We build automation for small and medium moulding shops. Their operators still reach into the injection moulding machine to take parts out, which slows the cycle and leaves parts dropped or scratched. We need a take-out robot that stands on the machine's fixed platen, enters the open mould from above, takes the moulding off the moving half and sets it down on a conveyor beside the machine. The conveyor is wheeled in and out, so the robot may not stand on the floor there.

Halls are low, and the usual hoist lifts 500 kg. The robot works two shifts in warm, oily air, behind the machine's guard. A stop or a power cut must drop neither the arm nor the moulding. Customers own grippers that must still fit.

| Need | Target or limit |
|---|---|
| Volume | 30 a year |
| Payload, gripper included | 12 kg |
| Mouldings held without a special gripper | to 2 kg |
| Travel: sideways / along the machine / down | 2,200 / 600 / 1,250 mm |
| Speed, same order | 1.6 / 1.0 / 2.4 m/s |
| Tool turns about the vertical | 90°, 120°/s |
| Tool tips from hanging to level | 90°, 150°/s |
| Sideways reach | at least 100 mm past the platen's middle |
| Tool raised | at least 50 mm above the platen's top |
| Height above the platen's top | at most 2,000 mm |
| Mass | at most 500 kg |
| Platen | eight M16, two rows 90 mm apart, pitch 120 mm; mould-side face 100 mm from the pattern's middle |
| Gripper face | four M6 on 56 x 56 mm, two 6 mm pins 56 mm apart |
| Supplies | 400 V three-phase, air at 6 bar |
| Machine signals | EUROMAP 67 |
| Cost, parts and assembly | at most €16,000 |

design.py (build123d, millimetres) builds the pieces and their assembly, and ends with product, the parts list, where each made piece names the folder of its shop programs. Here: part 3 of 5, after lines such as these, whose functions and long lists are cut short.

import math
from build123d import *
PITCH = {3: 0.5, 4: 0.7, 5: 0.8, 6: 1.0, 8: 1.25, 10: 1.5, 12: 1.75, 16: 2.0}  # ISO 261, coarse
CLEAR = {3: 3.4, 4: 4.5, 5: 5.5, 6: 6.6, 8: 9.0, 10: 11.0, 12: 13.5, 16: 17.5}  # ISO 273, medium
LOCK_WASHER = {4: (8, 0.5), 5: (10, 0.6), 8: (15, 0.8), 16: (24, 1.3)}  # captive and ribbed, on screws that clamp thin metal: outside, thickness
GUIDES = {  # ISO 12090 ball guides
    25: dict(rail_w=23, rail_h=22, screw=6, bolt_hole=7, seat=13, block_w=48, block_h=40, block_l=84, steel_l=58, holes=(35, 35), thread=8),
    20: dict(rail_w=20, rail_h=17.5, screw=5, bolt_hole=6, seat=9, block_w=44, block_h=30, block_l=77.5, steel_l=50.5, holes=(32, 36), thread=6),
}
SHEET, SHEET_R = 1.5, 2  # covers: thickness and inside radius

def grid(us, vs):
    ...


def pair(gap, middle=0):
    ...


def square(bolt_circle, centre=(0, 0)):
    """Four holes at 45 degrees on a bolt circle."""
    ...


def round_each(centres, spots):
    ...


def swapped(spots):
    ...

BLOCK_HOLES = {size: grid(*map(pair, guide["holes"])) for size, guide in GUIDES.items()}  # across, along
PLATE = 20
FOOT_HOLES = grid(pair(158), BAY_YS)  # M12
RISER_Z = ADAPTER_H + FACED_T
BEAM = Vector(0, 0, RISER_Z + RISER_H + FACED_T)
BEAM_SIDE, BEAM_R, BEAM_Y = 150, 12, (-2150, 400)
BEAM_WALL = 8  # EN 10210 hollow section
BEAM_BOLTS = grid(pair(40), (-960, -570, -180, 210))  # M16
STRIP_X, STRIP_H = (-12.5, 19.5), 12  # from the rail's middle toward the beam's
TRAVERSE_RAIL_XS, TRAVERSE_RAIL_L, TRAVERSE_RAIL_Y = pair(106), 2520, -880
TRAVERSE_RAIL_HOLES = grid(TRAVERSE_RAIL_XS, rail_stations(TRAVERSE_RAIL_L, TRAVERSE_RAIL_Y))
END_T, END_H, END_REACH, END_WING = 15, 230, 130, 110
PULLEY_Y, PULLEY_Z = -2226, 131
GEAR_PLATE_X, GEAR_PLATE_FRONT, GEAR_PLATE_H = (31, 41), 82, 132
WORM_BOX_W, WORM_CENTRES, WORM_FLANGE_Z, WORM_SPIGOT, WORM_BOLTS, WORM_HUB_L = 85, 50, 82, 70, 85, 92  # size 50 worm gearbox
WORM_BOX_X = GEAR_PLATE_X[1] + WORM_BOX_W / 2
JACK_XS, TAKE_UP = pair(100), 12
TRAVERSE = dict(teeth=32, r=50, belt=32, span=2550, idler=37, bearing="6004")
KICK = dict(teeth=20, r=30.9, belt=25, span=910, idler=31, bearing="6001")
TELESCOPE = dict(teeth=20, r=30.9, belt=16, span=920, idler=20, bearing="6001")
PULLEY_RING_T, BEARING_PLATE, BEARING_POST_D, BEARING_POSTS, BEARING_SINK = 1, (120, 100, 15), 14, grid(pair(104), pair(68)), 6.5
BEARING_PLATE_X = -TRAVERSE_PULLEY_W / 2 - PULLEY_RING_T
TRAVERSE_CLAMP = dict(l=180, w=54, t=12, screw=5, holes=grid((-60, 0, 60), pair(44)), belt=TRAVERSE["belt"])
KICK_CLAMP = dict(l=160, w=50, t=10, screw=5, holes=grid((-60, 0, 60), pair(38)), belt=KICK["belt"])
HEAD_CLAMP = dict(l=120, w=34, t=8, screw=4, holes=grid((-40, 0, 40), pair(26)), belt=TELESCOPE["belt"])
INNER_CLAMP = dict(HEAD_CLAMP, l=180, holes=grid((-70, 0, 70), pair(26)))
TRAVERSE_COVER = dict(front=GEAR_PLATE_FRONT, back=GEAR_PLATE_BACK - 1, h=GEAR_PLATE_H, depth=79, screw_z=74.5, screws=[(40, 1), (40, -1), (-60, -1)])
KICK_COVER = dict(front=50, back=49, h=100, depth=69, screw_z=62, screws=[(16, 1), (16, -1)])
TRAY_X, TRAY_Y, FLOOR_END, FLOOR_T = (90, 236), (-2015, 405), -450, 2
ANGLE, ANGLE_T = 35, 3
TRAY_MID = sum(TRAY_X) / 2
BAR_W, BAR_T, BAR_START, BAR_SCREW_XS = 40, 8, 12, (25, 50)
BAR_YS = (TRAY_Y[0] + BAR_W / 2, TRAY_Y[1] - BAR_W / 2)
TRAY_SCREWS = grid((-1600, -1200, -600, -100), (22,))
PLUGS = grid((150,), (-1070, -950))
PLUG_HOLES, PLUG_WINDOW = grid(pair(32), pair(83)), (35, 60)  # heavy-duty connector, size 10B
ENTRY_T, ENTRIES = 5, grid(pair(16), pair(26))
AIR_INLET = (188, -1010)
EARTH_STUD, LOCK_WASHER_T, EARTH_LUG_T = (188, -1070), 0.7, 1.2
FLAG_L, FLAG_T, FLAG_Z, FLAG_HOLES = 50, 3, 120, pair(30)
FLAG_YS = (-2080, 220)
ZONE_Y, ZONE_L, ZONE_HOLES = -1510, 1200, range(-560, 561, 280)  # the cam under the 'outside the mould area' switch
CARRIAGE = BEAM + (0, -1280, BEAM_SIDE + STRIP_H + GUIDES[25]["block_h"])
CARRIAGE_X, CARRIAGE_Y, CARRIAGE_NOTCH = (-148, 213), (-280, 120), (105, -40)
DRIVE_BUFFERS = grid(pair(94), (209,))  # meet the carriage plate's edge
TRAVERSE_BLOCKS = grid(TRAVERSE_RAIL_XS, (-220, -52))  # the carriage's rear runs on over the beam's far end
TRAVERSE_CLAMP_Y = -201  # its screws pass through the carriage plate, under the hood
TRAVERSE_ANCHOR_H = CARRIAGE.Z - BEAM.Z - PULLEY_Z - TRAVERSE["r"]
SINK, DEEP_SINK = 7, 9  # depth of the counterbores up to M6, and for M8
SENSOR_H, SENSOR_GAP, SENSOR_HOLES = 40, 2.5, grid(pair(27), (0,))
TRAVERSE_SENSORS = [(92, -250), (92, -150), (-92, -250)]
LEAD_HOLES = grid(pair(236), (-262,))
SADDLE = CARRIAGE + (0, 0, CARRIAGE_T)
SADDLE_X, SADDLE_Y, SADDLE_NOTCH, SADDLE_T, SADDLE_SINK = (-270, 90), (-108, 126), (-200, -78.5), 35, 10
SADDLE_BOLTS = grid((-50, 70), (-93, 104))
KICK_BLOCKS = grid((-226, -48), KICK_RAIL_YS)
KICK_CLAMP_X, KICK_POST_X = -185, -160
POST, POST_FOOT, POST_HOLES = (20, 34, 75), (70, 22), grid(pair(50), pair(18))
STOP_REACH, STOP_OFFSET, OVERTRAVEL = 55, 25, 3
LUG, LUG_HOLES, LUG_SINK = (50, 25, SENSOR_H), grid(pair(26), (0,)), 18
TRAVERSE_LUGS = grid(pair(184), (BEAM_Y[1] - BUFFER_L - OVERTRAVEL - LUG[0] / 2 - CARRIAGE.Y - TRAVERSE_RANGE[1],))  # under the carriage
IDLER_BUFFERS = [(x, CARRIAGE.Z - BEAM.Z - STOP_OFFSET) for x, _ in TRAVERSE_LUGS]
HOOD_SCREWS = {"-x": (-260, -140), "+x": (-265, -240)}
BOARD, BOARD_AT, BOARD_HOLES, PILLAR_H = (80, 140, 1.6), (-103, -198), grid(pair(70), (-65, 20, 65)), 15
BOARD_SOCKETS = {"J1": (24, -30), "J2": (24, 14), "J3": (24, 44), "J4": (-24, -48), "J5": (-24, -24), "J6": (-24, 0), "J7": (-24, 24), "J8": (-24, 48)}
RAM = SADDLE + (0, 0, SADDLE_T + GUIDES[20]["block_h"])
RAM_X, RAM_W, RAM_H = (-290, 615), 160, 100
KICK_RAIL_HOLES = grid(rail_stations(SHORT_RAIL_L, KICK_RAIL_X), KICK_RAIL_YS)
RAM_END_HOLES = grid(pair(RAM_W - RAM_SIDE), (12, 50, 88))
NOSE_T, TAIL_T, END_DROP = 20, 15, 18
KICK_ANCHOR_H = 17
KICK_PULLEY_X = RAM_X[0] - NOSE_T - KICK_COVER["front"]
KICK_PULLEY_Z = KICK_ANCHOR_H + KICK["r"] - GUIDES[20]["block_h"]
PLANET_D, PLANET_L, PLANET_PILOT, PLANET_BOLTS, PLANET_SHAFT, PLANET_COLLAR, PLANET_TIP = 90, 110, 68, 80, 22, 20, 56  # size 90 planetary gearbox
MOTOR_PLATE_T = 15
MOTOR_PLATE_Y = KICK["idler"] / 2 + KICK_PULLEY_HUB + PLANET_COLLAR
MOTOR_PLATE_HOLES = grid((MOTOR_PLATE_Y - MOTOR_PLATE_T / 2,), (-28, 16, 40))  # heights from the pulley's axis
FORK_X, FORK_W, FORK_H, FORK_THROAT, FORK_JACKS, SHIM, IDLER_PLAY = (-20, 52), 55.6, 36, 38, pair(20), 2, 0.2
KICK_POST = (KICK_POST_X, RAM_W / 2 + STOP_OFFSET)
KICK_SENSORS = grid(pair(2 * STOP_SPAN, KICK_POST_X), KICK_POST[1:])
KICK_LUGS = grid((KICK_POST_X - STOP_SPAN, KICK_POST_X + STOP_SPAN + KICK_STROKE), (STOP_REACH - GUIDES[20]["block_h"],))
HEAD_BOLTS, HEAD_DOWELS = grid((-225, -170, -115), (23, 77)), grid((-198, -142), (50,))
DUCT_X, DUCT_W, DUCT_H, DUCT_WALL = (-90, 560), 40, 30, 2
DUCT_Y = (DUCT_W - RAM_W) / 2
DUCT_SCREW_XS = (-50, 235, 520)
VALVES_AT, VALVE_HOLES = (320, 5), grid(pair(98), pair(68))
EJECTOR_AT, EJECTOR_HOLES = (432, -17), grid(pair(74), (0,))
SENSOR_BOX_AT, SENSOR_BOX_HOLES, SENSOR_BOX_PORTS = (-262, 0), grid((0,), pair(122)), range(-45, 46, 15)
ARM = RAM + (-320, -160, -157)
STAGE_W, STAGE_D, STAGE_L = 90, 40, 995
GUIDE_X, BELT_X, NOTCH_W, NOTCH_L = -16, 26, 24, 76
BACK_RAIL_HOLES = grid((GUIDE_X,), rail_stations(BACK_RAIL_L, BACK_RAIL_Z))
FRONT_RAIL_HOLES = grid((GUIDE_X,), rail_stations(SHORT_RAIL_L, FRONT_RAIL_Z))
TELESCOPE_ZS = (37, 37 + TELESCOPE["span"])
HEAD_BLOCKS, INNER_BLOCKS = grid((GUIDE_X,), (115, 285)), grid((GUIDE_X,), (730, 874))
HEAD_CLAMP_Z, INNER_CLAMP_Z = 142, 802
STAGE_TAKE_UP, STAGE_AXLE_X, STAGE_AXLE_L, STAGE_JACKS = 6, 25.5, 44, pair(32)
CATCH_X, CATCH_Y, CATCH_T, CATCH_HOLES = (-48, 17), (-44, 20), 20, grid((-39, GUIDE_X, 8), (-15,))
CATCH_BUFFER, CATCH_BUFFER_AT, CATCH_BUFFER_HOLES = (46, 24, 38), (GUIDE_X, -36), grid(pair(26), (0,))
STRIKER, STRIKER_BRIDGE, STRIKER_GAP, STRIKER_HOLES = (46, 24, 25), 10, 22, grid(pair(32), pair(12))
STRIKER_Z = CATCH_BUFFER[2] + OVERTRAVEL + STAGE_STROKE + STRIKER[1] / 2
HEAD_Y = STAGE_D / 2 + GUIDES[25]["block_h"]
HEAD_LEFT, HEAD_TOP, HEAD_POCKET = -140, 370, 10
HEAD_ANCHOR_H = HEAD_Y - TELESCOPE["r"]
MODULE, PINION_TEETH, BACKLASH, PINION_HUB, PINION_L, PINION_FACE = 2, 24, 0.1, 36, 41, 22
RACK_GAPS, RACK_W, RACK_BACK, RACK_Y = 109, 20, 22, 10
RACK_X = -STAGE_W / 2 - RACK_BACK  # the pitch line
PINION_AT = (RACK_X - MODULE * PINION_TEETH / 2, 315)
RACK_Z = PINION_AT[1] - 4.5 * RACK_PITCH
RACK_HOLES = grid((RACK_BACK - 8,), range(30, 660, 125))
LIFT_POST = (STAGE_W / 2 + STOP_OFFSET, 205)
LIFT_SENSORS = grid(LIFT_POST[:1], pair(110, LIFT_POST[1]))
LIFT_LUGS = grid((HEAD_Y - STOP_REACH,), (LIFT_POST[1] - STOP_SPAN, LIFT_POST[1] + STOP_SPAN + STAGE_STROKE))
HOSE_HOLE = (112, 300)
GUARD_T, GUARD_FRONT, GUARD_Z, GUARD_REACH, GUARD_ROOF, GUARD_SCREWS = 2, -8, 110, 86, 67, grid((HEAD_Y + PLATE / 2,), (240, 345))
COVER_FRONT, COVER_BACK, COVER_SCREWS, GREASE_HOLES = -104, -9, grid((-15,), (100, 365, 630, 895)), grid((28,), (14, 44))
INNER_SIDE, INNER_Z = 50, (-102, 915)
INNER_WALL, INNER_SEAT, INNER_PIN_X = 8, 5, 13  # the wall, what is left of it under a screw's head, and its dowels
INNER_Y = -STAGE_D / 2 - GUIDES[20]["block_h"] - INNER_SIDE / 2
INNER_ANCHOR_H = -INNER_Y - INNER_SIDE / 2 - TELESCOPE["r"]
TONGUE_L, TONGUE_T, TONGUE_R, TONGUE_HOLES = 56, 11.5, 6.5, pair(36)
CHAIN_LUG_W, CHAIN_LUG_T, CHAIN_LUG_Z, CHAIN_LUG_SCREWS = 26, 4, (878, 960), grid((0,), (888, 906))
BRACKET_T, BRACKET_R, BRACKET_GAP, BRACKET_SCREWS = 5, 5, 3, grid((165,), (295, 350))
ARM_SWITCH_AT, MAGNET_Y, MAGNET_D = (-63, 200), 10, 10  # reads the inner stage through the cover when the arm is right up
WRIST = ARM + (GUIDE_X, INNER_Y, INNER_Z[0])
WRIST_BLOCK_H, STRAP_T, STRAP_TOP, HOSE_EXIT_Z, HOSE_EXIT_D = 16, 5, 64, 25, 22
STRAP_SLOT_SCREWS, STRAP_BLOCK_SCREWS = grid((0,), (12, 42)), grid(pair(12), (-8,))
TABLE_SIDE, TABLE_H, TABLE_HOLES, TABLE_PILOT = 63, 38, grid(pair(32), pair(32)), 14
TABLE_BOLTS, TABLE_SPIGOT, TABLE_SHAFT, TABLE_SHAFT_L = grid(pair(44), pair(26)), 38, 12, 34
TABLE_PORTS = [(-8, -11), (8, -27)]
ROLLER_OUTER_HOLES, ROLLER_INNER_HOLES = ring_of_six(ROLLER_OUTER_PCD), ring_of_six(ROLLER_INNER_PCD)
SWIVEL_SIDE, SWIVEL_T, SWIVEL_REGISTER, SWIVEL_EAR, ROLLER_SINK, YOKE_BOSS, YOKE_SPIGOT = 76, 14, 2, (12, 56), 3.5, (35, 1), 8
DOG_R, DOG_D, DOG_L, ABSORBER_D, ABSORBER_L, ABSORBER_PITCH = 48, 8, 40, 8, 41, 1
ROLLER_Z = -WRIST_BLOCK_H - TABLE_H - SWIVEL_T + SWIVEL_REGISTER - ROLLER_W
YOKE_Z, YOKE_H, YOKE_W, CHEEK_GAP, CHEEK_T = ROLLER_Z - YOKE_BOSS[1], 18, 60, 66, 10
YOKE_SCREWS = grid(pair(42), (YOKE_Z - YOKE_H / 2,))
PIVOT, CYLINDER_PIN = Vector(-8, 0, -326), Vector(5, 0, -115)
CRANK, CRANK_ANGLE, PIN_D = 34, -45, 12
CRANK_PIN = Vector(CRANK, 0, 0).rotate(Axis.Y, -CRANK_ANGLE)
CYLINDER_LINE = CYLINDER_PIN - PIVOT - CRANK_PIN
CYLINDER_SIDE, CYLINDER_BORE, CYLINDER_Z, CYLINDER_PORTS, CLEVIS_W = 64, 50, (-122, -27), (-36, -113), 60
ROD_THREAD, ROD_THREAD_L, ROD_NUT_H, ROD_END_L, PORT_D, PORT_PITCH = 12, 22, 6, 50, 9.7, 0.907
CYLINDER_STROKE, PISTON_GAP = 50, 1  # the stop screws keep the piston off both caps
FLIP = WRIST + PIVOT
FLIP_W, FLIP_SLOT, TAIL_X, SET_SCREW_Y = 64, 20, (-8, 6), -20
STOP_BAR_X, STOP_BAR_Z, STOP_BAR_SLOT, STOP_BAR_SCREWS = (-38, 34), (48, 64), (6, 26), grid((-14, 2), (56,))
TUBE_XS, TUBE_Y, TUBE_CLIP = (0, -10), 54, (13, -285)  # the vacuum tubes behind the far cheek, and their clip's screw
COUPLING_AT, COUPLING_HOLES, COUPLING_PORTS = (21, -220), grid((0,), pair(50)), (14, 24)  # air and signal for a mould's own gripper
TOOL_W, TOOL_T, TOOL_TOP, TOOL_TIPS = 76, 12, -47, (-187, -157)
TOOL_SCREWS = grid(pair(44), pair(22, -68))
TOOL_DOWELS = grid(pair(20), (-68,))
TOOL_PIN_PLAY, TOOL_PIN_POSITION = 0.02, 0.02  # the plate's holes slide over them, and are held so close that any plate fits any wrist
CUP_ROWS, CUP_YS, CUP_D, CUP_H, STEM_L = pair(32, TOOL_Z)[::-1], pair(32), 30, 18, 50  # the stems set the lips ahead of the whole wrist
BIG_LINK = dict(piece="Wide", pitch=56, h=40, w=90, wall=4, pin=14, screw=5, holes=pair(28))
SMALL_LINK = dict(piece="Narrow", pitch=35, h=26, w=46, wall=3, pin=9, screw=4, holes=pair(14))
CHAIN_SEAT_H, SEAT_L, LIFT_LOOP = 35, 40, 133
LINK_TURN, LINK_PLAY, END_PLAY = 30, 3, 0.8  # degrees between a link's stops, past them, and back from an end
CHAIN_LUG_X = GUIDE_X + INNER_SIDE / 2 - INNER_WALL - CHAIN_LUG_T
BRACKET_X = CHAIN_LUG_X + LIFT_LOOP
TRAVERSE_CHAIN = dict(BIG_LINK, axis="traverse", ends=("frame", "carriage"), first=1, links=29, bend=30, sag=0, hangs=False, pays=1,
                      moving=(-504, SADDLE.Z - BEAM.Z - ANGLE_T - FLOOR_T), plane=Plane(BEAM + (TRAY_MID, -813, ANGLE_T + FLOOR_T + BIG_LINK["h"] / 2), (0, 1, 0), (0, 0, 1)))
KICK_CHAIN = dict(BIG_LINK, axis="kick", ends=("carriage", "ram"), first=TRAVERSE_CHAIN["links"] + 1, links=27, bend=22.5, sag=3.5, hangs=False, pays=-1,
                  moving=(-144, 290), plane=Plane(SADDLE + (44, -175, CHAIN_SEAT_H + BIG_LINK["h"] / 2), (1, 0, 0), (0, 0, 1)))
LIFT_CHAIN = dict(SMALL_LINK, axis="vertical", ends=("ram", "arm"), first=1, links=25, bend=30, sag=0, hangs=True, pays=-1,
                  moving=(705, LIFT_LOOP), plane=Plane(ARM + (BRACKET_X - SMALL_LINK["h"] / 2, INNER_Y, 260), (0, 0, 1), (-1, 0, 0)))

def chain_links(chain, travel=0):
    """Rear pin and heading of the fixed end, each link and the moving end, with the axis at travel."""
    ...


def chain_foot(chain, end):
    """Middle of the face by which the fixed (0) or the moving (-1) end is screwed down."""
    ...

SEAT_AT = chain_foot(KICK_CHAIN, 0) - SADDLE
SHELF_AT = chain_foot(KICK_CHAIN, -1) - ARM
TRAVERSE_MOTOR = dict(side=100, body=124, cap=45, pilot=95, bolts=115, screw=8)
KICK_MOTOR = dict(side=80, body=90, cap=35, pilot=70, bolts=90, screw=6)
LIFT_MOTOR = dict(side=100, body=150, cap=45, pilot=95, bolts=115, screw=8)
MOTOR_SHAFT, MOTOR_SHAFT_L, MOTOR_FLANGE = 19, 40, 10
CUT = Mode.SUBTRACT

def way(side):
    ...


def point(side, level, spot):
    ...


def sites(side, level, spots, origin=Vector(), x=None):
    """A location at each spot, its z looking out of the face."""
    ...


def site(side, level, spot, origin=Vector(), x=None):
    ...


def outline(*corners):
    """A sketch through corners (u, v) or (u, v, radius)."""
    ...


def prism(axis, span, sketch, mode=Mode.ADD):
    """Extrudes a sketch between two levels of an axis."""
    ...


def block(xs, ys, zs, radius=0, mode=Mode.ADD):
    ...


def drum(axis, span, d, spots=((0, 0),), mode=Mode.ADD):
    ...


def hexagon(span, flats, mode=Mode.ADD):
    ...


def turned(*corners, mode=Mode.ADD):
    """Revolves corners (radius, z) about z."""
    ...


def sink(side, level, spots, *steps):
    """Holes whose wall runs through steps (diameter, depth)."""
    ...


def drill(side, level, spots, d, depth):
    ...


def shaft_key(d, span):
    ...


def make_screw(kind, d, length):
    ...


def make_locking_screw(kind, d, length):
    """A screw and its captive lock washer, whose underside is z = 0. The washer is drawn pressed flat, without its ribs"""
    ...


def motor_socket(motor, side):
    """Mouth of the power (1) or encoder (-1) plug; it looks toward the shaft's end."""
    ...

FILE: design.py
def make_sensor_box():
    with BuildPart() as piece:
        block(pair(30), pair(134), (0, 5), 5)
        block(pair(30), pair(108), (5, 20), 3)
        drum("z", (20, 32), 10, grid((0,), SENSOR_BOX_PORTS))
        drill("+z", 5, SENSOR_BOX_HOLES, CLEAR[4], 5)
    return piece.part


def make_rotary_case():
    with BuildPart() as piece:
        block(pair(TABLE_SIDE), pair(TABLE_SIDE), (-TABLE_H, 0), 8)
        drum("z", (0, 3), TABLE_PILOT)
        block((TABLE_SIDE / 2, TABLE_SIDE / 2 + 6), pair(22), (-30, -8), 1)  # end switches
        drum("z", (-TABLE_H - 3, -TABLE_H), TABLE_SPIGOT)
        drill("+z", 0, TABLE_HOLES, 5, 12)
        drill("-z", -TABLE_H, TABLE_BOLTS, 5, 11)
        drill("-y", -TABLE_SIDE / 2, TABLE_PORTS, 6, 7)
        drum("z", (-TABLE_H - 3, -32), TABLE_SHAFT + 0.1, mode=CUT)
        drum("z", (-32.1, -13.9), 42.1, mode=CUT)
    return piece.part


def make_rotary_output():
    tip = -TABLE_H - TABLE_SHAFT_L
    with BuildPart() as piece:
        drum("z", (-32, -14), 42)  # vane rotor
        drum("z", (tip, -32), TABLE_SHAFT)
        shaft_key(TABLE_SHAFT, (tip + 1, tip + 17))
    return piece.part


def make_cylinder_barrel():
    """Hangs along -z from its rear pin."""
    low, high = CYLINDER_Z
    with BuildPart() as piece:
        block(pair(CYLINDER_SIDE), pair(CYLINDER_SIDE), CYLINDER_Z, 8)
        prism("y", pair(CLEVIS_W), outline((-16, high), (16, high), (12, 12, 10), (-12, 12, 10)))
        block(pair(40), pair(32), (high, 13), mode=CUT)
        for z in (low + 22, high - 22):
            block((CYLINDER_SIDE / 2, CYLINDER_SIDE / 2 + 5), pair(7), pair(24, z))  # reed switches
        drum("y", pair(CHEEK_GAP), PIN_D, mode=CUT)
        drum("z", (low + 12, high - 12), CYLINDER_BORE, mode=CUT)
        drum("z", (low, low + 12), 16.1, mode=CUT)
        sink("-x", -CYLINDER_SIDE / 2, grid((0,), CYLINDER_PORTS), (PORT_D, 0), (PORT_D, 6.5), (4, 6.5), (4, 14))
        for port, cap in zip(CYLINDER_PORTS, (high - 13, low + 13)):
            drum("z", (port, cap), 3, [(-21, 0)], CUT)
    return piece.part


def make_cylinder_rod():
    """Along +z from the middle of the rod end."""
    shoulder = ROD_END_L + ROD_NUT_H
    piston = CYLINDER_LINE.length + CYLINDER_Z[0] + 12 + PISTON_GAP
    with BuildPart() as piece:
        drum("z", (shoulder - ROD_THREAD_L, shoulder), ROD_THREAD)
        drum("z", (shoulder, piston), 16)
        drum("z", (piston, piston + CYLINDER_Z[1] - CYLINDER_Z[0] - 24 - CYLINDER_STROKE), CYLINDER_BORE - 0.1)
    return piece.part


def make_rod_end():
    """ISO 8139, M12 x 1.25."""
    with BuildPart() as piece:
        drum("y", pair(12), 32)
        drum("y", pair(16), 18)
        turned((0, 12), (6, 12), (8.75, 21), (8.75, ROD_END_L), (0, ROD_END_L))
        drum("y", pair(16), PIN_D + 0.03, mode=CUT)
        drill("+z", ROD_END_L, [(0, 0)], ROD_THREAD, ROD_THREAD_L)
    return piece.part


def make_elbow():
    """Its tube leaves along +x."""
    with BuildPart() as piece:
        drum("z", (-5, 0), 6)
        hexagon((0, 4), 10)
        drum("z", (4, 16), 9)
        drum("x", (0, 15), 8, [(0, 10)])
        drum("z", (-5, 12), 3, mode=CUT)
        drum("x", (0, 15), 2.5, [(0, 10)], CUT)
    return piece.part


def make_check_elbow():
    """Its tube leaves along +x; the two side ports pilot the other elbow and are piloted by it."""
    with BuildPart() as piece:
        drum("z", (-5.5, 0), PORT_D)
        hexagon((0, 4), 14)
        drum("z", (4, 22), 14)
        drum("x", (0, 15), 8, [(0, 10)])
        drum("y", pair(22), 8, [(0, 16)])
        drum("z", (-5.5, 12), 3, mode=CUT)
        drum("x", (0, 15), 2.5, [(0, 10)], CUT)
    return piece.part


def make_cup_stem():
    with BuildPart() as piece:
        hexagon((0, STEM_L), 10)
        drum("z", (-4, 0), 5)
        drill("+z", STEM_L, [(0, 0)], 5, 6)
        Hole(1.25)
    return piece.part


def make_suction_cup():
    with BuildPart() as piece:
        turned((1, -3.5), (2.5, -3.5), (2.5, 0), (5, 0), (5, 6), (12, 9), (7.5, 12), (CUP_D / 2, CUP_H), (CUP_D / 2 - 1.5, CUP_H), (5.5, 12), (1, 12))
    return piece.part


# ================================================================ places
TRAVERSE_AXIS = site("+x", 0, (PULLEY_Y, PULLEY_Z), BEAM)
TRAVERSE_IDLER_AT = TRAVERSE_AXIS * Pos(TRAVERSE["span"], 0, 0)
TRAVERSE_COVER_AT = TRAVERSE_AXIS * Pos(0, 0, sum(GEAR_PLATE_X) / 2 - TRAVERSE_COVER["screw_z"])
WORM_BOX = BEAM + (WORM_BOX_X, PULLEY_Y, PULLEY_Z)
TRAVERSE_MOTOR_AT = site("-z", WORM_FLANGE_Z, (0, -WORM_CENTRES), WORM_BOX)
TRAVERSE_CLAMP_AT = site("+z", -TRAVERSE_ANCHOR_H, (0, TRAVERSE_CLAMP_Y), CARRIAGE, "+y")
FLAGS_AT = [Pos(BEAM + (BEAM_SIDE / 2, y, FLAG_Z)) for y in FLAG_YS]
ZONE_CAM_AT = Pos(BEAM + (-BEAM_SIDE / 2, ZONE_Y, FLAG_Z)) * Rot(0, 0, 180)
STRIPS_AT = [site("+z", BEAM_SIDE, (x, TRAVERSE_RAIL_Y), BEAM, inward) for x, inward in zip(TRAVERSE_RAIL_XS, ("+x", "-x"))]
BEARING_PLATE_AT = TRAVERSE_AXIS * Pos(0, 0, BEARING_PLATE_X)
FLOOR = BEAM + (0, 0, ANGLE_T)
EARTH_AT = site("-z", 0, EARTH_STUD, FLOOR)
BOARD_TOP = SADDLE + (*BOARD_AT, PILLAR_H + BOARD[2])
KICK_AXIS = site("-y", 0, (KICK_PULLEY_X, KICK_PULLEY_Z), RAM)
KICK_IDLER_AT = KICK_AXIS * Pos(KICK["span"], 0, 0)
KICK_GEAR_AT = KICK_AXIS * Pos(0, 0, -MOTOR_PLATE_Y)
KICK_COVER_AT = site("+y", MOTOR_PLATE_Y - MOTOR_PLATE_T / 2 - KICK_COVER["screw_z"], (KICK_PULLEY_X, KICK_PULLEY_Z), RAM)
KICK_CLAMP_AT = site("-z", SADDLE_T + KICK_ANCHOR_H, (KICK_CLAMP_X, 0), SADDLE)
LIFT_GEAR_AT = site("-y", HEAD_Y + PLATE - HEAD_POCKET, PINION_AT, ARM)
KICK_MOTOR_AT, LIFT_MOTOR_AT = (gear * Pos(0, 0, -PLANET_L) for gear in (KICK_GEAR_AT, LIFT_GEAR_AT))
TELESCOPE_IDLERS_AT = sites("+x", BELT_X, grid((0,), TELESCOPE_ZS), ARM, "+z")
HEAD_CLAMP_AT = site("+y", TELESCOPE["r"], (BELT_X, HEAD_CLAMP_Z), ARM, "+z")
INNER_CLAMP_AT = site("-y", -TELESCOPE["r"], (BELT_X, INNER_CLAMP_Z), ARM, "+z")
INNER = ARM + (GUIDE_X, INNER_Y, 0)
POSTS_AT = [site("+z", SADDLE_T, KICK_POST, SADDLE), site("-y", HEAD_Y, LIFT_POST, ARM, "+z")]
LUGS_AT = sites("+y", RAM_W / 2, KICK_LUGS, RAM) + sites("+x", STAGE_W / 2, LIFT_LUGS, ARM, "+z") + sites("-z", 0, TRAVERSE_LUGS, CARRIAGE, "+y")
STRIKER_AT = site("+y", INNER_SIDE / 2, (0, STRIKER_Z), INNER)
ARM_SWITCH = site("-y", GUARD_FRONT - GUARD_T, ARM_SWITCH_AT, ARM, "+z")

BUFFERS_AT = [*sites("+y", BEAM_Y[0], DRIVE_BUFFERS, BEAM), *sites("-y", BEAM_Y[1], IDLER_BUFFERS, BEAM),
              *[post * site(side, x, (0, STOP_REACH)) for post in POSTS_AT for side, x in zip(("-x", "+x"), pair(POST[0]))]]
SENSORS_AT = sites("-z", 0, TRAVERSE_SENSORS, CARRIAGE, "+y") + sites("+z", SADDLE_T, KICK_SENSORS, SADDLE) + sites("-y", HEAD_Y, LIFT_SENSORS, ARM, "+z")
WASHER_T = 3
WASHERS_AT = [TRAVERSE_AXIS * Pos(0, 0, WORM_BOX_X + WORM_HUB_L / 2), KICK_AXIS * Pos(0, 0, KICK["idler"] / 2), LIFT_GEAR_AT * Pos(0, 0, PLANET_COLLAR + PINION_L)]
TABLE = WRIST + (0, 0, -WRIST_BLOCK_H)
STRAPS_AT = [site("+z", 0, (0, y), WRIST, x) for y, x in zip(pair(INNER_SIDE + STRAP_T), ("+x", "-x"))]
SWIVEL_PLATE = TABLE + (0, 0, -TABLE_H)
ABSORBERS_AT = [site(side, -DOG_D / 2, (DOG_R, -SWIVEL_T / 2), SWIVEL_PLATE) for side in ("+y", "+x")]
COUPLING = WRIST + (COUPLING_AT[0], CHEEK_GAP / 2 + CHEEK_T, COUPLING_AT[1])
STEMS_AT = sites("-x", TAIL_X[1], grid(CUP_YS, CUP_ROWS), FLIP)
FLIP_AXIS, CYLINDER_AXIS = site("+y", 0, (0, 0), FLIP), site("+y", 0, (0, 0), WRIST + CYLINDER_PIN)
BARREL_AT, ROD_AT = (Location(Plane(pin, way("+y").cross(CYLINDER_LINE), CYLINDER_LINE)) for pin in (WRIST + CYLINDER_PIN, FLIP + CRANK_PIN))
ELBOWS_AT = [*sites("-y", -TABLE_SIDE / 2, TABLE_PORTS, TABLE, "-x"),
             *[BARREL_AT * port for port in sites("-x", -CYLINDER_SIDE / 2, grid((0,), CYLINDER_PORTS), x="+z")],
             *[site("+y", TOOL_W / 2, (TAIL_X[1] + 7.5, z), FLIP, outlet) for z, outlet in zip(CUP_ROWS, ("+z", "-x"))]]
SMALL_IDLERS = [(KICK_IDLER_AT, KICK["idler"]), *[(place, TELESCOPE["idler"]) for place in TELESCOPE_IDLERS_AT]]


def both_faces(place, apart):
    """Two locations on a place's z axis, looking away from each other."""
    return [place * site(side, z, (0, 0)) for side, z in zip(("-z", "+z"), pair(apart))]


def front_and_back(apart, spots, origin):
    return sites("-y", -apart / 2, spots, origin) + sites("+y", apart / 2, spots, origin)


def on(places, level, spots, side="+z"):
    return [place * spot for place in places for spot in sites(side, level, spots)]


def cover_screws(place, size):
    return [place * site("+y" if side > 0 else "-y", side * (size["h"] / 2 + SHEET), (along, size["screw_z"])) for along, side in size["screws"]]


def chain_places(chain):
    """Of the fixed end, each link and the moving end."""
    return [Location(chain["plane"]) * Pos(u, 0, v) * Rot(0, -heading, 0) for u, v, heading in chain_links(chain)]


def chain_bodies(chain):
    fixed, moving = chain["ends"]
    return [fixed, *[f"{chain['axis']} chain {k}" for k in range(1, chain["links"] + 1)], moving]


def chain_copies(chain):
    return copies(chain["piece"] + " chain link", chain["first"], chain["first"] + chain["links"] - 1)


def chain_screws(chain, end):
    foot = Location(Plane(chain_foot(chain, end), chain["plane"].x_dir, chain["plane"].z_dir))
    return on([foot], chain["wall"], grid((0,), chain["holes"]))


def rail_screws(name, screw, side, level, holes, blocks, origin):
    """Two sets: those in the open, and those that a guide block covers."""
    covered = [hole for hole in holes if any(math.dist(hole, middle) < 49 for middle in blocks)]
    return {name: (screw, sites(side, level, [hole for hole in holes if hole not in covered], origin)), name + " covered": (screw, sites(side, level, covered, origin))}


# ================================================================ screws: each set with its kind, size and places
LOCKED = " with lock washer"
SCREWS = {
    "foot": (("Cap", 12, 40), sites("+z", RISER_Z, FOOT_HOLES)),
    "beam": (("Cap", 16, 25, LOCKED), sites("+z", BEAM_WALL, BEAM_BOLTS, BEAM)),
    **rail_screws("traverse rails", ("Cap", 6, 25), "+z", BEAM_SIDE + STRIP_H + GUIDES[25]["seat"], TRAVERSE_RAIL_HOLES, round_each([(0, CARRIAGE.Y)], TRAVERSE_BLOCKS), BEAM),
    "flags": (("Button", 5, 10, LOCKED), on(FLAGS_AT, FLAG_T, grid(FLAG_HOLES, (0,)), "+x")),
    "zone cam": (("Button", 5, 10, LOCKED), on([ZONE_CAM_AT], FLAG_T, grid(ZONE_HOLES, (0,)), "+x")),
    "bearing plate": (("Cap", 6, 70), on([BEARING_PLATE_AT], BEARING_SINK - BEARING_PLATE[2], BEARING_POSTS, "-z")),
    "worm gearbox": (("Countersunk", 8, 20), on([TRAVERSE_AXIS], GEAR_PLATE_X[0], square(WORM_BOLTS), "-z")),
    **{name: (("Button", 8, 20, LOCKED), on([place], WASHER_T, [(0, 0)])) for name, place in zip(("drive shaft", "kick pulley", "pinion"), WASHERS_AT)},
    "traverse motor": (("Cap", 8, 20), on([TRAVERSE_MOTOR_AT], -MOTOR_FLANGE, square(TRAVERSE_MOTOR["bolts"]), "-z")),
    "traverse jacks": (("Cap", 8, 100), sites("+y", BEAM_Y[1] + END_T, grid(JACK_XS, (PULLEY_Z,)), BEAM)),
    "traverse cover top": (("Button", 4, 8, LOCKED), cover_screws(TRAVERSE_COVER_AT, TRAVERSE_COVER)[:1]),
    "traverse cover under": (("Button", 4, 8, LOCKED), cover_screws(TRAVERSE_COVER_AT, TRAVERSE_COVER)[1:]),
    "tray bars": (("Button", 8, 16), sites("-z", -BAR_T, grid(BAR_SCREW_XS, BAR_YS), BEAM)),
    "tray side": (("Cap", 8, 30), sites("+x", TRAY_X[0] + ANGLE_T, TRAY_SCREWS, BEAM)),
    "sockets": (("Cap", 4, 12), sites("+z", FLOOR_T + ENTRY_T, round_each(PLUGS, PLUG_HOLES), FLOOR)),
    "earth stud": (("Cap", 6, 16), sites("+z", FLOOR_T, [EARTH_STUD], FLOOR)),
    "traverse blocks": (("Cap", 6, 20), sites("+z", PLATE - SINK, round_each(TRAVERSE_BLOCKS, BLOCK_HOLES[25]), CARRIAGE)),
    "traverse clamp": (("Cap", 5, 45), on([TRAVERSE_CLAMP_AT], TRAVERSE_ANCHOR_H + PLATE - SINK, TRAVERSE_CLAMP["holes"])),
    "traverse lugs": (("Cap", 8, 35), on(LUGS_AT[4:], LUG[2] - LUG_SINK, LUG_HOLES)),
    "traverse sensors": (("Cap", 4, 12), on(SENSORS_AT[:3], 5, SENSOR_HOLES)),
    "kick sensors": (("Cap", 4, 12), on(SENSORS_AT[3:5], 5, SENSOR_HOLES)),
    "lift sensors": (("Cap", 4, 12), on(SENSORS_AT[5:], 5, SENSOR_HOLES)),
    "saddle": (("Cap", 10, 40), sites("+z", SADDLE_T - SADDLE_SINK, SADDLE_BOLTS, SADDLE)),
    "kick blocks": (("Cap", 5, 30), sites("-z", SADDLE_SINK, round_each(KICK_BLOCKS, swapped(BLOCK_HOLES[20])), SADDLE)),
    "kick clamp": (("Cap", 5, 50), on([KICK_CLAMP_AT], KICK_ANCHOR_H + SADDLE_T - SADDLE_SINK, KICK_CLAMP["holes"])),
    "kick post": (("Cap", 8, 45), on(POSTS_AT[:1], SADDLE_SINK - SADDLE_T, POST_HOLES, "-z")),
    "board": (("Button", 3, 6), sites("+z", 0, BOARD_HOLES, BOARD_TOP)),
    **{"hood " + side: (("Button", 5, 10, LOCKED), sites(side, edge + way(side).X * SHEET, grid(ys, (PLATE / 2,)), CARRIAGE)) for (side, ys), edge in zip(HOOD_SCREWS.items(), CARRIAGE_X)},
    "traverse chain fixed": (("Button", 5, 12), chain_screws(TRAVERSE_CHAIN, 0)),
    "traverse chain moving": (("Button", 5, 12), chain_screws(TRAVERSE_CHAIN, -1)),
    "kick chain fixed": (("Cap", 5, 50), chain_screws(KICK_CHAIN, 0)),
    "kick chain moving": (("Button", 5, 10), chain_screws(KICK_CHAIN, -1)),
    "lift chain fixed": (("Button", 4, 8), chain_screws(LIFT_CHAIN, 0)),
    "lift chain moving": (("Button", 4, 8), chain_screws(LIFT_CHAIN, -1)),
    **rail_screws("kick rails", ("Cap", 5, 20), "-z", -GUIDES[20]["seat"], KICK_RAIL_HOLES, KICK_BLOCKS, RAM),
    "nose": (("Button", 6, 35), sites("-x", RAM_X[0] - NOSE_T, RAM_END_HOLES, RAM)),
    "tail": (("Cap", 6, 30), sites("+x", RAM_X[1] + TAIL_T, RAM_END_HOLES, RAM)),
    "kick jacks": (("Cap", 6, 40), sites("+x", RAM_X[1] + TAIL_T, grid(FORK_JACKS, (KICK_PULLEY_Z,)), RAM)),
    "motor plate": (("Cap", 6, 30), sites("+x", RAM_X[0], round_each([(0, KICK_PULLEY_Z)], MOTOR_PLATE_HOLES), RAM)),
    "kick gearbox": (("Cap", 6, 25), on([KICK_GEAR_AT], MOTOR_PLATE_T, square(PLANET_BOLTS))),
    "kick motor": (("Cap", 6, 20), on([KICK_MOTOR_AT], -MOTOR_FLANGE, square(KICK_MOTOR["bolts"]), "-z")),
    "kick cover under": (("Button", 4, 8, LOCKED), cover_screws(KICK_COVER_AT, KICK_COVER)[:1]),
    "kick cover top": (("Button", 4, 8, LOCKED), cover_screws(KICK_COVER_AT, KICK_COVER)[1:]),
    "kick lugs": (("Cap", 8, 35), on(LUGS_AT[:2], LUG[2] - LUG_SINK, LUG_HOLES)),
    "duct": (("Button", 4, 8, LOCKED), sites("+z", RAM_H + DUCT_WALL, grid(DUCT_SCREW_XS, (DUCT_Y,)), RAM)),
    "ram top": (("Cap", 4, 12), sites("+z", RAM_H + 5, round_each([VALVES_AT], VALVE_HOLES) + round_each([EJECTOR_AT], EJECTOR_HOLES) + round_each([SENSOR_BOX_AT], SENSOR_BOX_HOLES), RAM)),
    "head": (("Cap", 8, 35), sites("-y", -RAM_W / 2 - PLATE, HEAD_BOLTS, RAM)),
    "head blocks": (("Cap", 6, 20), sites("+y", HEAD_Y + PLATE - SINK, round_each(HEAD_BLOCKS, BLOCK_HOLES[25]), ARM)),
    "head clamp": (("Cap", 4, 50), on([HEAD_CLAMP_AT], HEAD_ANCHOR_H + PLATE - SINK, HEAD_CLAMP["holes"])),
    "lift post": (("Cap", 8, 30), on(POSTS_AT[1:], DEEP_SINK - PLATE, POST_HOLES, "-z")),
    "lift gearbox": (("Cap", 6, 20), on([LIFT_GEAR_AT], PLATE - HEAD_POCKET, square(PLANET_BOLTS))),
    "lift motor": (("Cap", 8, 20), on([LIFT_MOTOR_AT], -MOTOR_FLANGE, square(LIFT_MOTOR["bolts"]), "-z")),
    "guard": (("Button", 4, 8, LOCKED), sites("-x", HEAD_LEFT - GUARD_T, GUARD_SCREWS, ARM)),
    "arm switch": (("Cap", 4, 12), on([ARM_SWITCH], 5, SENSOR_HOLES)),
    "bracket": (("Cap", 6, 20), sites("-y", HEAD_Y - BRACKET_T, BRACKET_SCREWS, ARM)),
    **rail_screws("back rail", ("Cap", 6, 25), "+y", STAGE_D / 2 + GUIDES[25]["seat"], BACK_RAIL_HOLES, HEAD_BLOCKS, ARM),
    **rail_screws("front rail", ("Cap", 5, 20), "-y", -STAGE_D / 2 - GUIDES[20]["seat"], FRONT_RAIL_HOLES, INNER_BLOCKS, ARM),
    "rack": (("Countersunk", 5, 30), sites("+y", RACK_Y + RACK_W, round_each([(RACK_X, RACK_Z)], RACK_HOLES), ARM)),
    "stage jacks": (("Cap", 4, 45), sites("+z", STAGE_L, [(STAGE_AXLE_X + x, 0) for x in STAGE_JACKS], ARM)),
    "catch": (("Cap", 6, 30), sites("-z", SINK - CATCH_T, CATCH_HOLES, ARM)),
    "catch buffer": (("Cap", 6, 20), sites("-z", SINK - CATCH_T, round_each([CATCH_BUFFER_AT], CATCH_BUFFER_HOLES), ARM)),
    "striker": (("Cap", 5, 16), on([STRIKER_AT], -INNER_SEAT, STRIKER_HOLES, "-z")),
    "lift lugs": (("Cap", 8, 35), on(LUGS_AT[2:4], LUG[2] - LUG_SINK, LUG_HOLES)),
    **{"arm cover " + side: (("Button", 4, 8, LOCKED), sites(side, x, COVER_SCREWS, ARM)) for side, x in zip(("-x", "+x"), pair(STAGE_W + 2 * SHEET))},
    "inner blocks": (("Cap", 5, 10), sites("-y", INNER_Y + INNER_SIDE / 2 - INNER_SEAT, round_each(INNER_BLOCKS, BLOCK_HOLES[20]), ARM)),
    "inner anchor": (("Cap", 6, 12), on([INNER_CLAMP_AT], INNER_ANCHOR_H - STRAP_T, grid(TONGUE_HOLES, (BELT_X - GUIDE_X,)), "-z")),
    "inner clamp": (("Cap", 4, 25), on([INNER_CLAMP_AT], INNER_ANCHOR_H, INNER_CLAMP["holes"])),
    "chain lug": (("Button", 4, 12), sites("+x", INNER_SIDE / 2, CHAIN_LUG_SCREWS, INNER)),
    "rotary table": (("Cap", 5, 20), sites("+z", -6, TABLE_HOLES, WRIST)),
    **{"strap slot " + side: (("Cap", 6, 12), sites(side, y, STRAP_SLOT_SCREWS, WRIST)) for side, y in zip(("-y", "+y"), pair(INNER_SIDE + 2 * STRAP_T))},
    **{"strap block " + side: (("Button", 5, 16), sites(side, y, STRAP_BLOCK_SCREWS, WRIST)) for side, y in zip(("-y", "+y"), pair(INNER_SIDE + 2 * STRAP_T))},
    "swivel plate": (("Cap", 5, 16), sites("-z", SWIVEL_REGISTER - SWIVEL_T + 5.5, TABLE_BOLTS, SWIVEL_PLATE)),
    "swivel bearing": (("Cap", 3, 20), sites("-z", ROLLER_Z + ROLLER_SINK, ROLLER_OUTER_HOLES, WRIST)),
    "yoke": (("Cap", 3, 20), sites("-z", YOKE_Z - YOKE_H + SINK, ROLLER_INNER_HOLES, WRIST)),
    **{"stop bar " + side: (("Button", 8, 25), sites(side, y, STOP_BAR_SCREWS, FLIP)) for side, y in zip(("-y", "+y"), pair(CHEEK_GAP + 2 * CHEEK_T))},
    "coupling": (("Cap", 4, 12), sites("+y", 4, COUPLING_HOLES, COUPLING)),
    **{"cheek " + side: (("Cap", 6, 20), sites(side, y, YOKE_SCREWS, WRIST)) for side, y in zip(("-y", "+y"), pair(CHEEK_GAP + 2 * CHEEK_T))},
    "tube clip": (("Cap", 4, 12), sites("+y", CHEEK_GAP / 2 + CHEEK_T + 4, [TUBE_CLIP], WRIST)),
    "tool": (("Cap", 6, 16), sites("-x", TAIL_X[0] + SINK, TOOL_SCREWS, FLIP)),
}
SCREW_STANDARDS = {"Cap": "ISO4762", "Button": "ISO7380", "Countersunk": "ISO10642"}
LOCKING_SCREW_GRAMS = {4: 1.4, 5: 2.7, 8: 12, 16: 86}
SLOT_NUTS_AT = front_and_back(INNER_SIDE, STRAP_SLOT_SCREWS, WRIST) + sites("+y", INNER_SIDE / 2, [(0, INNER_CLAMP_Z + z) for z in TONGUE_HOLES], INNER)


def screw_name(kind, d, length, lock=""):
    return f"{kind} screw M{d}x{length}{lock}"


def each(places, piece):
    return [place * piece for place in places]


def all_screws(*screw):
    make = make_locking_screw if LOCKED in screw else make_screw
    return each([place for size, places in SCREWS.values() if size == screw for place in places], make(*screw[:3]))


def screws(*sets):
    """The copies' names in these sets."""
    names, count = [], {}
    for name, (size, places) in SCREWS.items():
        first = count.get(size, 0)
        count[size] = first + len(places)
        names += copies(screw_name(*size), first + 1, count[size]) if name in sets else []
    return names


def copies(piece, first, last):
    return [f"{piece}-{k}" for k in range(first, last + 1)]


def rings(bearing, first, last):
    return copies(f"Inner ring {bearing}", first, last) + copies(f"Outer ring {bearing}", first, last)


# ================================================================ cables and hoses
ORANGE, GREEN, GREY, BLACK = "#b5502a rubber", "#55703c rubber", "#55585c rubber", "black rubber"
GREEN_YELLOW = "#7f9a30 rubber"


def via(body, origin, *corners):
    return [(body, origin + corner) for corner in corners]


def cable(d, finish, corners, radius=None, free_from=0):
    """A cable through corners (body, point) and guides (body, point, heading). Corners are rounded tightly, or with radius from where it hangs free."""
    radii = [radius if radius and k >= free_from else 3.6 * d for k in range(1, len(corners))]
    legs = [b[1] - a[1] for a, b in zip(corners, corners[1:])]
    turns = [a.get_angle(b) for a, b in zip(legs, legs[1:])]
    wanted = [0, *[max(r * math.tan(math.radians(turn / 2)), 28 * (turn < 40)) * (len(corner) == 2) for r, turn, corner in zip(radii, turns, corners[1:])], 0]
    through = [(*corners[0], legs[0])]
    for k, (body, corner, *heading) in enumerate(corners[1:-1], 1):
        if heading:
            through.append((body, corner, *heading))
            continue
        reach = wanted[k] * min(1, legs[k - 1].length / (wanted[k - 1] + wanted[k]), legs[k].length / (wanted[k] + wanted[k + 1]))
        through += [(body, corner - legs[k - 1].normalized() * reach, legs[k - 1]), (body, corner + legs[k].normalized() * reach, legs[k])]
    through.append((*corners[-1], legs[-1]))
    through = [b for a, b in zip([None, *through], through) if not a or (a[1] - b[1]).length > 0.5]
    return {"d": d, "finish": finish, "through": [[body, list(at), list(heading.normalized())] for body, at, heading in through]}


def in_chain(chain, lane, layer=0):
    """A guide in the middle of each link."""
    return [(body, (place * Pos(chain["pitch"] / 2, lane, layer)).position, Plane(place).x_dir) for body, place in zip(chain_bodies(chain), chain_places(chain))]


def motor_plug(place, motor, side):
    return (place * Pos(*motor_socket(motor, side))).position


def at_socket(name, rise=32):
    """Corners down into one of the board's sockets."""
    return via("carriage", BOARD_TOP + (*BOARD_SOCKETS[name], 0), (0, 0, rise), (0, 0, 0))


def at_elbow(body, number, lead=20):
    return [(body, (ELBOWS_AT[number - 1] * Pos(15 + x, 0, 10)).position) for x in (lead, 0)]


def from_plug(plug, entry):
    """Up from a socket through one hole of its entry plate."""
    spot = round_each([PLUGS[plug]], ENTRIES)[entry]
    return [("frame", FLOOR + (*spot, -20)), ("frame", FLOOR + (*spot, FLOOR_T + ENTRY_T + 1), way("+z")), ("frame", FLOOR + (*spot, 46))]


def tray_to_hood(lane, *corners):
    return via("frame", FLOOR, *corners, (TRAY_MID + lane, -840, FLOOR_T + BIG_LINK["h"] / 2)) + in_chain(TRAVERSE_CHAIN, -lane)


def round_hood(lane, y, z):
    turn_x = -14 - lane * 0.7
    return via("carriage", SADDLE, (TRAY_MID + lane, -150, 20), (TRAY_MID + lane, y, z), (turn_x, y, z + 14), (turn_x, SEAT_AT.Y + lane, CHAIN_SEAT_H + BIG_LINK["h"] / 2))


def hood_to_head(lane, x, layer=0):
    """Through the kick chain, to a corner at x above the head."""
    return in_chain(KICK_CHAIN, lane) + via("ram", ARM, (x, SHELF_AT.Y + lane, SHELF_AT.Z + BIG_LINK["h"] / 2 + layer))


def motor_cables():
    over_head = SHELF_AT.Z + BIG_LINK["h"] / 2
    for side, d, finish, start, x in ((1, 10, ORANGE, from_plug(0, 0) + via("frame", FLOOR, (140, -1300, 7)), 142),
                                      (-1, 7, "#b98a5a rubber", from_plug(1, 0) + via("frame", FLOOR, (112, -1060, 34), (112, -1300, 30)), 156)):
        plug = motor_plug(TRAVERSE_MOTOR_AT, TRAVERSE_MOTOR, side)
        rise = via("frame", FLOOR, (x, -1850, 14 - 7 * side), (x, -2000, 58), (x + 8, -2150, 82), (plug.X + 32, plug.Y + 12, 180), (plug.X, plug.Y, 255))
        yield cable(d, finish, start + rise + [("frame", plug)], 10 * d, 3)
    for motor, side, start, lane, y, z in ((KICK_MOTOR, 1, from_plug(0, 1) + via("frame", FLOOR, (170, -975, 28)), 16, -258, 14),
                                          (LIFT_MOTOR, 1, from_plug(0, 3) + via("frame", FLOOR, (183, -975, 28)), 28, -269, 14),
                                          (KICK_MOTOR, -1, from_plug(1, 1), -29, -258, 26), (LIFT_MOTOR, -1, from_plug(1, 2), -20, -267, 26)):
        # Over the head each encoder cable rides on its motor's power cable, clear of the middle stage's stop lug
        d, finish, layer = (10, ORANGE, 0) if side > 0 else (7, GREEN, 10)
        x = 116 if motor is LIFT_MOTOR else 104
        if motor is LIFT_MOTOR:
            last = via("ram", motor_plug(LIFT_MOTOR_AT, motor, side), (0, -55, 0), (0, 0, 0))
        else:
            last = via("ram", motor_plug(KICK_MOTOR_AT, motor, side), (0, 7 * side - 47, 110), (0, 7 * side - 47, 0), (0, 0, 0))
        yield cable(d, finish, start + tray_to_hood(lane) + round_hood(lane, y, z) + hood_to_head(lane, x, layer) + via("ram", ARM, (x, 110, over_head + layer)) + last)


def control_cables():
    over_head, duct_z, mouth = SHELF_AT.Z + ARM.Z - RAM.Z + BIG_LINK["h"] / 2, RAM_H + DUCT_H / 2, CHAIN_SEAT_H + BIG_LINK["h"] / 2
    yield cable(9, GREY, from_plug(1, 3) + tray_to_hood(-8) + via("carriage", SADDLE, (TRAY_MID - 8, -150, 20), (TRAY_MID - 8, -240, 20), (40, -240, 52)) + at_socket("J1", 36))
    yield cable(6, GREY, at_socket("J2", 38)[::-1] + via("carriage", SADDLE, (0, SEAT_AT.Y - 12, mouth)) + hood_to_head(-12, 126)
                + via("ram", RAM, (-194, -90, over_head)) + onto_port(6, 58))
    yield cable(6, GREY, at_socket("J3", 38)[::-1] + via("carriage", SADDLE, (0, SEAT_AT.Y - 5, mouth)) + hood_to_head(-5, 142)
                + via("ram", RAM, (-178, DUCT_Y + 8, over_head), (-178, DUCT_Y + 8, duct_z), (590, DUCT_Y + 8, duct_z), (590, 25, duct_z), (VALVES_AT[0] + 43, 25, duct_z)))
    yield cable(8, BLACK, tray_to_hood(4, (*AIR_INLET, 12), (*AIR_INLET, 62)) + round_hood(4, -248, 12) + hood_to_head(4, 133)
                + via("ram", RAM, (-187, DUCT_Y - 4, over_head), (-187, DUCT_Y - 4, duct_z), (602, DUCT_Y - 4, duct_z), (602, 10, duct_z), (VALVES_AT[0] + 43, 10, duct_z)))
    x, y = EJECTOR_AT
    yield cable(6, BLACK, via("ram", RAM + (0, 0, RAM_H), (VALVES_AT[0] + 43, 36, 20), (x + 116, 36, 20), (x + 116, y, 131), (x + 22, y, 131)), 60)
    yield cable(3, BLACK, via("ram", RAM + (0, 0, RAM_H), (x - 30, y, 100), (x - 50, y, 100), (x - 50, y, 16), (VALVES_AT[0] + 43, y, 16)))  # the vacuum switch
    for (x, y), name in zip(TRAVERSE_SENSORS, ("J5", "J6", "J4")):
        side, (hole_x, hole_y) = math.copysign(1, x), LEAD_HOLES[x > 0]
        under = via("carriage", CARRIAGE, (x + side * 9, y, -20), (hole_x, y if y > hole_y + 50 else hole_y, -20), *[(hole_x, hole_y, -20)] * (y > hole_y + 50))
        if x > 0:
            above = via("carriage", SADDLE, (hole_x, hole_y, 70), (-60, hole_y, 70)) + at_socket(name, 53)
        else:
            above = via("carriage", SADDLE, (hole_x, hole_y, -8), (hole_x, -274, 8), (hole_x, -274, 48)) + at_socket(name)
        yield cable(3, BLACK, under + above)
    for (x, y), name, lane in zip(KICK_SENSORS, ("J7", "J8"), (-99, -93)):
        start = [(x + 9, y, 20), (x + 26, y + 22, 10), (-112, y + 22, 10), (-112, y - 8, 6)] if x < KICK_POST_X else [(x - 9, y, 20), (x - 22, y - 4, 20), (x - 18, y - 18, 10)]
        yield cable(3, BLACK, via("carriage", SADDLE + (0, 0, SADDLE_T), *start, (lane, 72, 3), (lane, -100, 3), (lane, -128, 8)) + at_socket(name))
    for k, ((x, z), y, level) in enumerate(zip(LIFT_SENSORS, (36, 44), (4, -7))):
        yield cable(3, BLACK, via("ram", ARM, (x + 9, y, z), (HOSE_HOLE[0] - 10, y, z), (HOSE_HOLE[0] - 10, y, HOSE_HOLE[1] + level)) + to_sensor_box(k, -10, level))
    (x, z), y = ARM_SWITCH_AT, GUARD_FRONT - 20
    yield cable(3, BLACK, via("ram", ARM, (x - 9, y, z), (x - 36, y, z), (x - 36, y, HEAD_TOP + 20), (x - 36, 96, HEAD_TOP + 20), (20, 96, HEAD_TOP + 20)) + onto_port(5, 50))


def onto_port(port, rise=26):
    """Corners down onto one of the sensor box's ports."""
    return via("ram", RAM + (SENSOR_BOX_AT[0], SENSOR_BOX_AT[1] + SENSOR_BOX_PORTS[port], RAM_H + 32), (0, 0, rise), (0, 0, 0))


def to_sensor_box(port, x, z):
    """From the head plate's hose hole down onto a port."""
    return via("ram", ARM, (HOSE_HOLE[0] + x, 105, HOSE_HOLE[1] + z)) + onto_port(port)

def wrist_lines():
    """The air for swivel and flip leaves the inner stage toward -x; vacuum, switch leads and the gripper's air and signal toward +x.
    Those that end on the swivelling wrist hang in loops, which its quarter turn takes up."""
    lanes = (-6.6, -2.2, 2.2, 6.6, -2.2, 2.2)
    tails = {
        (-1, 0): via("arm", WRIST, (-62, -14, 22), (-70, -40, -27)) + at_elbow("arm", 1)[1:],
        (-1, 1): via("arm", WRIST, (-62, -6, 22), (-84, -40, -43)) + at_elbow("arm", 2)[1:],
        (-1, 2): via("arm", WRIST, (-48, 2, 25), (-60, 2, -25), (-108, 2, -66)) + at_elbow("flip barrel", 3, 16),
        (-1, 3): via("arm", WRIST, (-44, 7, 25), (-52, 12, -35), (-122, 20, -85)) + via("flip barrel", WRIST, (-66, 12, -160)) + at_elbow("flip barrel", 4, 30),
        (1, 0): via("arm", WRIST, (62, -7, 25), (62, -7, -35), (TABLE_SIDE / 2 + 6, -7, -35)),
        (1, 1): via("arm", WRIST, (44, -2, 25), (52, -2, -25), (122, -2, -55), (100, 0, -125)) + [("flip barrel", (BARREL_AT * Pos(CYLINDER_SIDE / 2 + 5, 0, CYLINDER_Z[1] - 14)).position)],
        (1, 2): via("arm", WRIST, (42, 2, 25), (48, 6, -25), (108, 20, -55)) + via("swivel", WRIST, (80, 44, -130), *[(TUBE_XS[0], TUBE_Y, z) for z in (-190, -335)]) + at_elbow("flip", 5, 40),
        (1, 3): via("arm", WRIST, (42, 7, 25), (46, 12, -25), (112, 36, -50)) + via("swivel", WRIST, (84, 50, -122), *[(TUBE_XS[1], TUBE_Y, z) for z in (-190, -335)]) + at_elbow("flip", 6, 16),
        **{(1, 4 + k): via("arm", WRIST, (38, -2 + 4 * k, 20.5), (42, 16 + 6 * k, -18), (105, 65 + 10 * k, -40)) + via("swivel", COUPLING, (70, y + 30, 100), (0, y, 60), (0, y, 15))
           for k, y in enumerate(COUPLING_PORTS)},
    }
    for (side, k), tail in tails.items():
        lane, x, exit_z = lanes[k], (2.5 * side, 7)[k > 3], HOSE_EXIT_Z - 4.5 * (k > 3)
        hole = (HOSE_HOLE[0] - x + 5, HOSE_HOLE[1] + lane)
        if side < 0 or k == 4:
            start = via("ram", RAM + (0, 0, RAM_H), (VALVES_AT[0] - 43, -15 + 10 * k, 14), (hole[0] + ARM.X, -15 + 10 * k, 14)) + via("ram", ARM, (hole[0], 105, hole[1]))
        elif k in (2, 3):
            start = via("ram", RAM + (0, 0, RAM_H), (EJECTOR_AT[0] - 40 + 12 * k, 0, 40), (EJECTOR_AT[0] - 40 + 12 * k, 42 + 7 * k, 40), (200, 42 + 7 * k, 14), (hole[0] + ARM.X, 42 + 7 * k, 14)) + via("ram", ARM, (hole[0], 105, hole[1]))
        else:
            start = to_sensor_box(min(2 + k, 4), hole[0] - HOSE_HOLE[0], hole[1] - HOSE_HOLE[1])[::-1]
        mouth_x = BRACKET_X - SMALL_LINK["h"] / 2 - x
        dip = via("ram", ARM, (hole[0], 30, hole[1]), (mouth_x, -25, 205 + lane), (mouth_x, INNER_Y + lane, 205 + lane))
        down = via("arm", WRIST, (CHAIN_LUG_X - GUIDE_X - SMALL_LINK["h"] / 2 + x, lane, exit_z))
        guided = start + dip + in_chain(LIFT_CHAIN, lane, x) + down + [("arm", WRIST + (side * (INNER_SIDE / 2 + 2), lane, exit_z), Vector(side, 0, 0))]
        yield cable(4, BLACK, guided + tail, 45, len(guided) + 2)
    for side in (-1, 1):  # the check elbows' pilot tubes
        corners = [(ELBOWS_AT[k] * Pos(0, side * y, 16)).position for k, y in ((2, 11), (2, 28), (3, 28), (3, 11))]
        yield cable(4, BLACK, [("flip barrel", corner) for corner in corners])


def drop_cables():
    """From the plugs, down beside the riser toward the cabinet."""
    starts = [(16, ORANGE, PLUGS[0], -14, -68), (12, ORANGE, PLUGS[0], 14, -68), (12, GREEN, PLUGS[1], -14, -68), (9, GREY, PLUGS[1], 14, -68),
              (8, BLACK, AIR_INLET, 0, -18), (5, GREEN_YELLOW, EARTH_STUD, -12, -14)]
    for k, (d, finish, (x, y), gland, z) in enumerate(starts):
        lane = 140 + (0, -12, 14, 2, 12, 24)[k]
        sag = (0, 8, 4, 20, 18, 12)[k]
        yield cable(d, finish, via("frame", Vector(), (x, y + gland, FLOOR.Z + z), (x, y + gland, 400), (lane, -950 + 2 * sag, 205 + sag), (lane - 10, -480 + sag, 75 + sag), (lane - 16, -400 + 2 * sag, 12)), 300)


# ================================================================ words for the product
BLACK_PAINT, ANODISED = "#17181b paint", "aluminium"
STEEL, SHEET_STEEL, SHAFT_STEEL = "mild steel S235", "steel DC01", "steel C45"
PLATE_ALLOY, PROFILE_ALLOY, SHEET_ALLOY = "aluminium 6061-T6", "aluminium 6063-T6", "aluminium 5052-H32"


def made(material, finish, *names):
    return {name: {"folder": name.lower().replace(" ", "_").replace("-", "_"), "material": material, "finish": finish} for name in names}


def threads(d, side, level, spots, depth, male=False, pitch=None):
    return [{"male": male, "d": d, "pitch": pitch or PITCH[d], "from": list(point(side, level, spot)), "to": list(point(side, level, spot) - way(side) * depth)} for spot in spots]


def bought(name, material, finish, grams, *tapped):
    return {"bought": name, "material": material, "finish": finish, "grams": grams, **({"threads": sum(tapped, [])} if tapped else {})}


def bought_screw(kind, d, length, lock=""):
    if not lock:
        return {"bought": f"{SCREW_STANDARDS[kind]} M{d}x{length}", "finish": "blackened steel"}
    shank = threads(d, "+z", 0, [(0, 0)], length - LOCK_WASHER[d][1], male=True)
    return bought(f"{kind.lower()} head socket screw M{d} x {length}, class 10.9, with captive ribbed lock washer", "steel", "blackened steel", LOCKING_SCREW_GRAMS[d], shank)


def close_pin_holes(face, into):
    """The tool dowels' two holes, held to each other and square to the joint face."""
    return {"general": "ISO 2768-mK", "datums": [list(point("x", face, (0, TOOL_DOWELS[0][1]))), list(point("x", face + into, TOOL_DOWELS[0]))],
            "features": [{"at": list(point("x", face + into, spot)), "size": "H7", "position": TOOL_PIN_POSITION} for spot in TOOL_DOWELS]}


def put(names, side, travel=120, **more):
    return {"put": [names] if isinstance(names, str) else names, "from": list(way(side)), "travel": travel, **more}


def drive_in(name, travel=None, **more):
    (_, _, length, *_), places = SCREWS[name]
    return {"put": screws(name), "from": [round(v) for v in Plane(places[0]).z_dir], "travel": travel or length + 30, **more}


def screw_rail(name, blocks, shift):
    """The blocks are run aside for the screws under them."""
    return [drive_in(name), drive_in(name + " covered", aside={guide: shift for guide in blocks})]


def group(name, first, *steps):
    return {"group": name, "steps": [{"put": [first] if isinstance(first, str) else first}, *steps]}


def idler_group(name, copy, bearing, first, axis, spacer=None):
    return group(name, copy, put(rings(bearing, first, first), axis[0], 40), *[put(spacer, axis[1], 40)] * bool(spacer), put(rings(bearing, first + 1, first + 1), axis[1], 40))


def welds(piece, *others):
    return [[piece, other, "weld"] for other in others]


def pressed(piece, others):
    return [[piece, other, "press"] for other in others]


def wheel(name, carrier, place):
    return {"name": name, "type": "hinge", "on": carrier, "moves": name, "at": list(place.position), "axis": [round(v) for v in Plane(place).z_dir]}


def chain_pins(chain, travel=0):
    """From the end that carries the chain: each pin's two bodies, its place and the turn there."""
    order, links = -1 if chain["hangs"] else 1, chain_links(chain, travel)
    bodies = chain_bodies(chain)[::order]
    pins = [(chain["plane"].from_local_coords((u, 0, v)), heading - before[2]) for before, (u, v, heading) in zip(links, links[1:])][::order]
    return [(carrier, body, *pin) for carrier, body, pin in zip(bodies, bodies[1:], pins)]


def chain_hinges(chain):
    axis = chain["plane"].y_dir * (1 if chain["hangs"] else -1)
    return [{"name": body, "type": "hinge", "on": carrier, "moves": body, "at": list(at), "axis": list(axis), "limp": True,
             "range": [round(-END_PLAY - max(turn, 0) if carrier in chain["ends"] else -LINK_PLAY - turn, 1), round(LINK_TURN + LINK_PLAY - turn, 1)]}
            for carrier, body, at, turn in chain_pins(chain)[:-1]]


def chain_last_pin(chain):
    link, end, at, _ = chain_pins(chain)[-1]
    return {"between": [link, end], "at": list(at), "axis": list(chain["plane"].y_dir)}


def snap_together(chain):
    return [{"put": [link], "in_place": "opened"} for link in chain_copies(chain)]
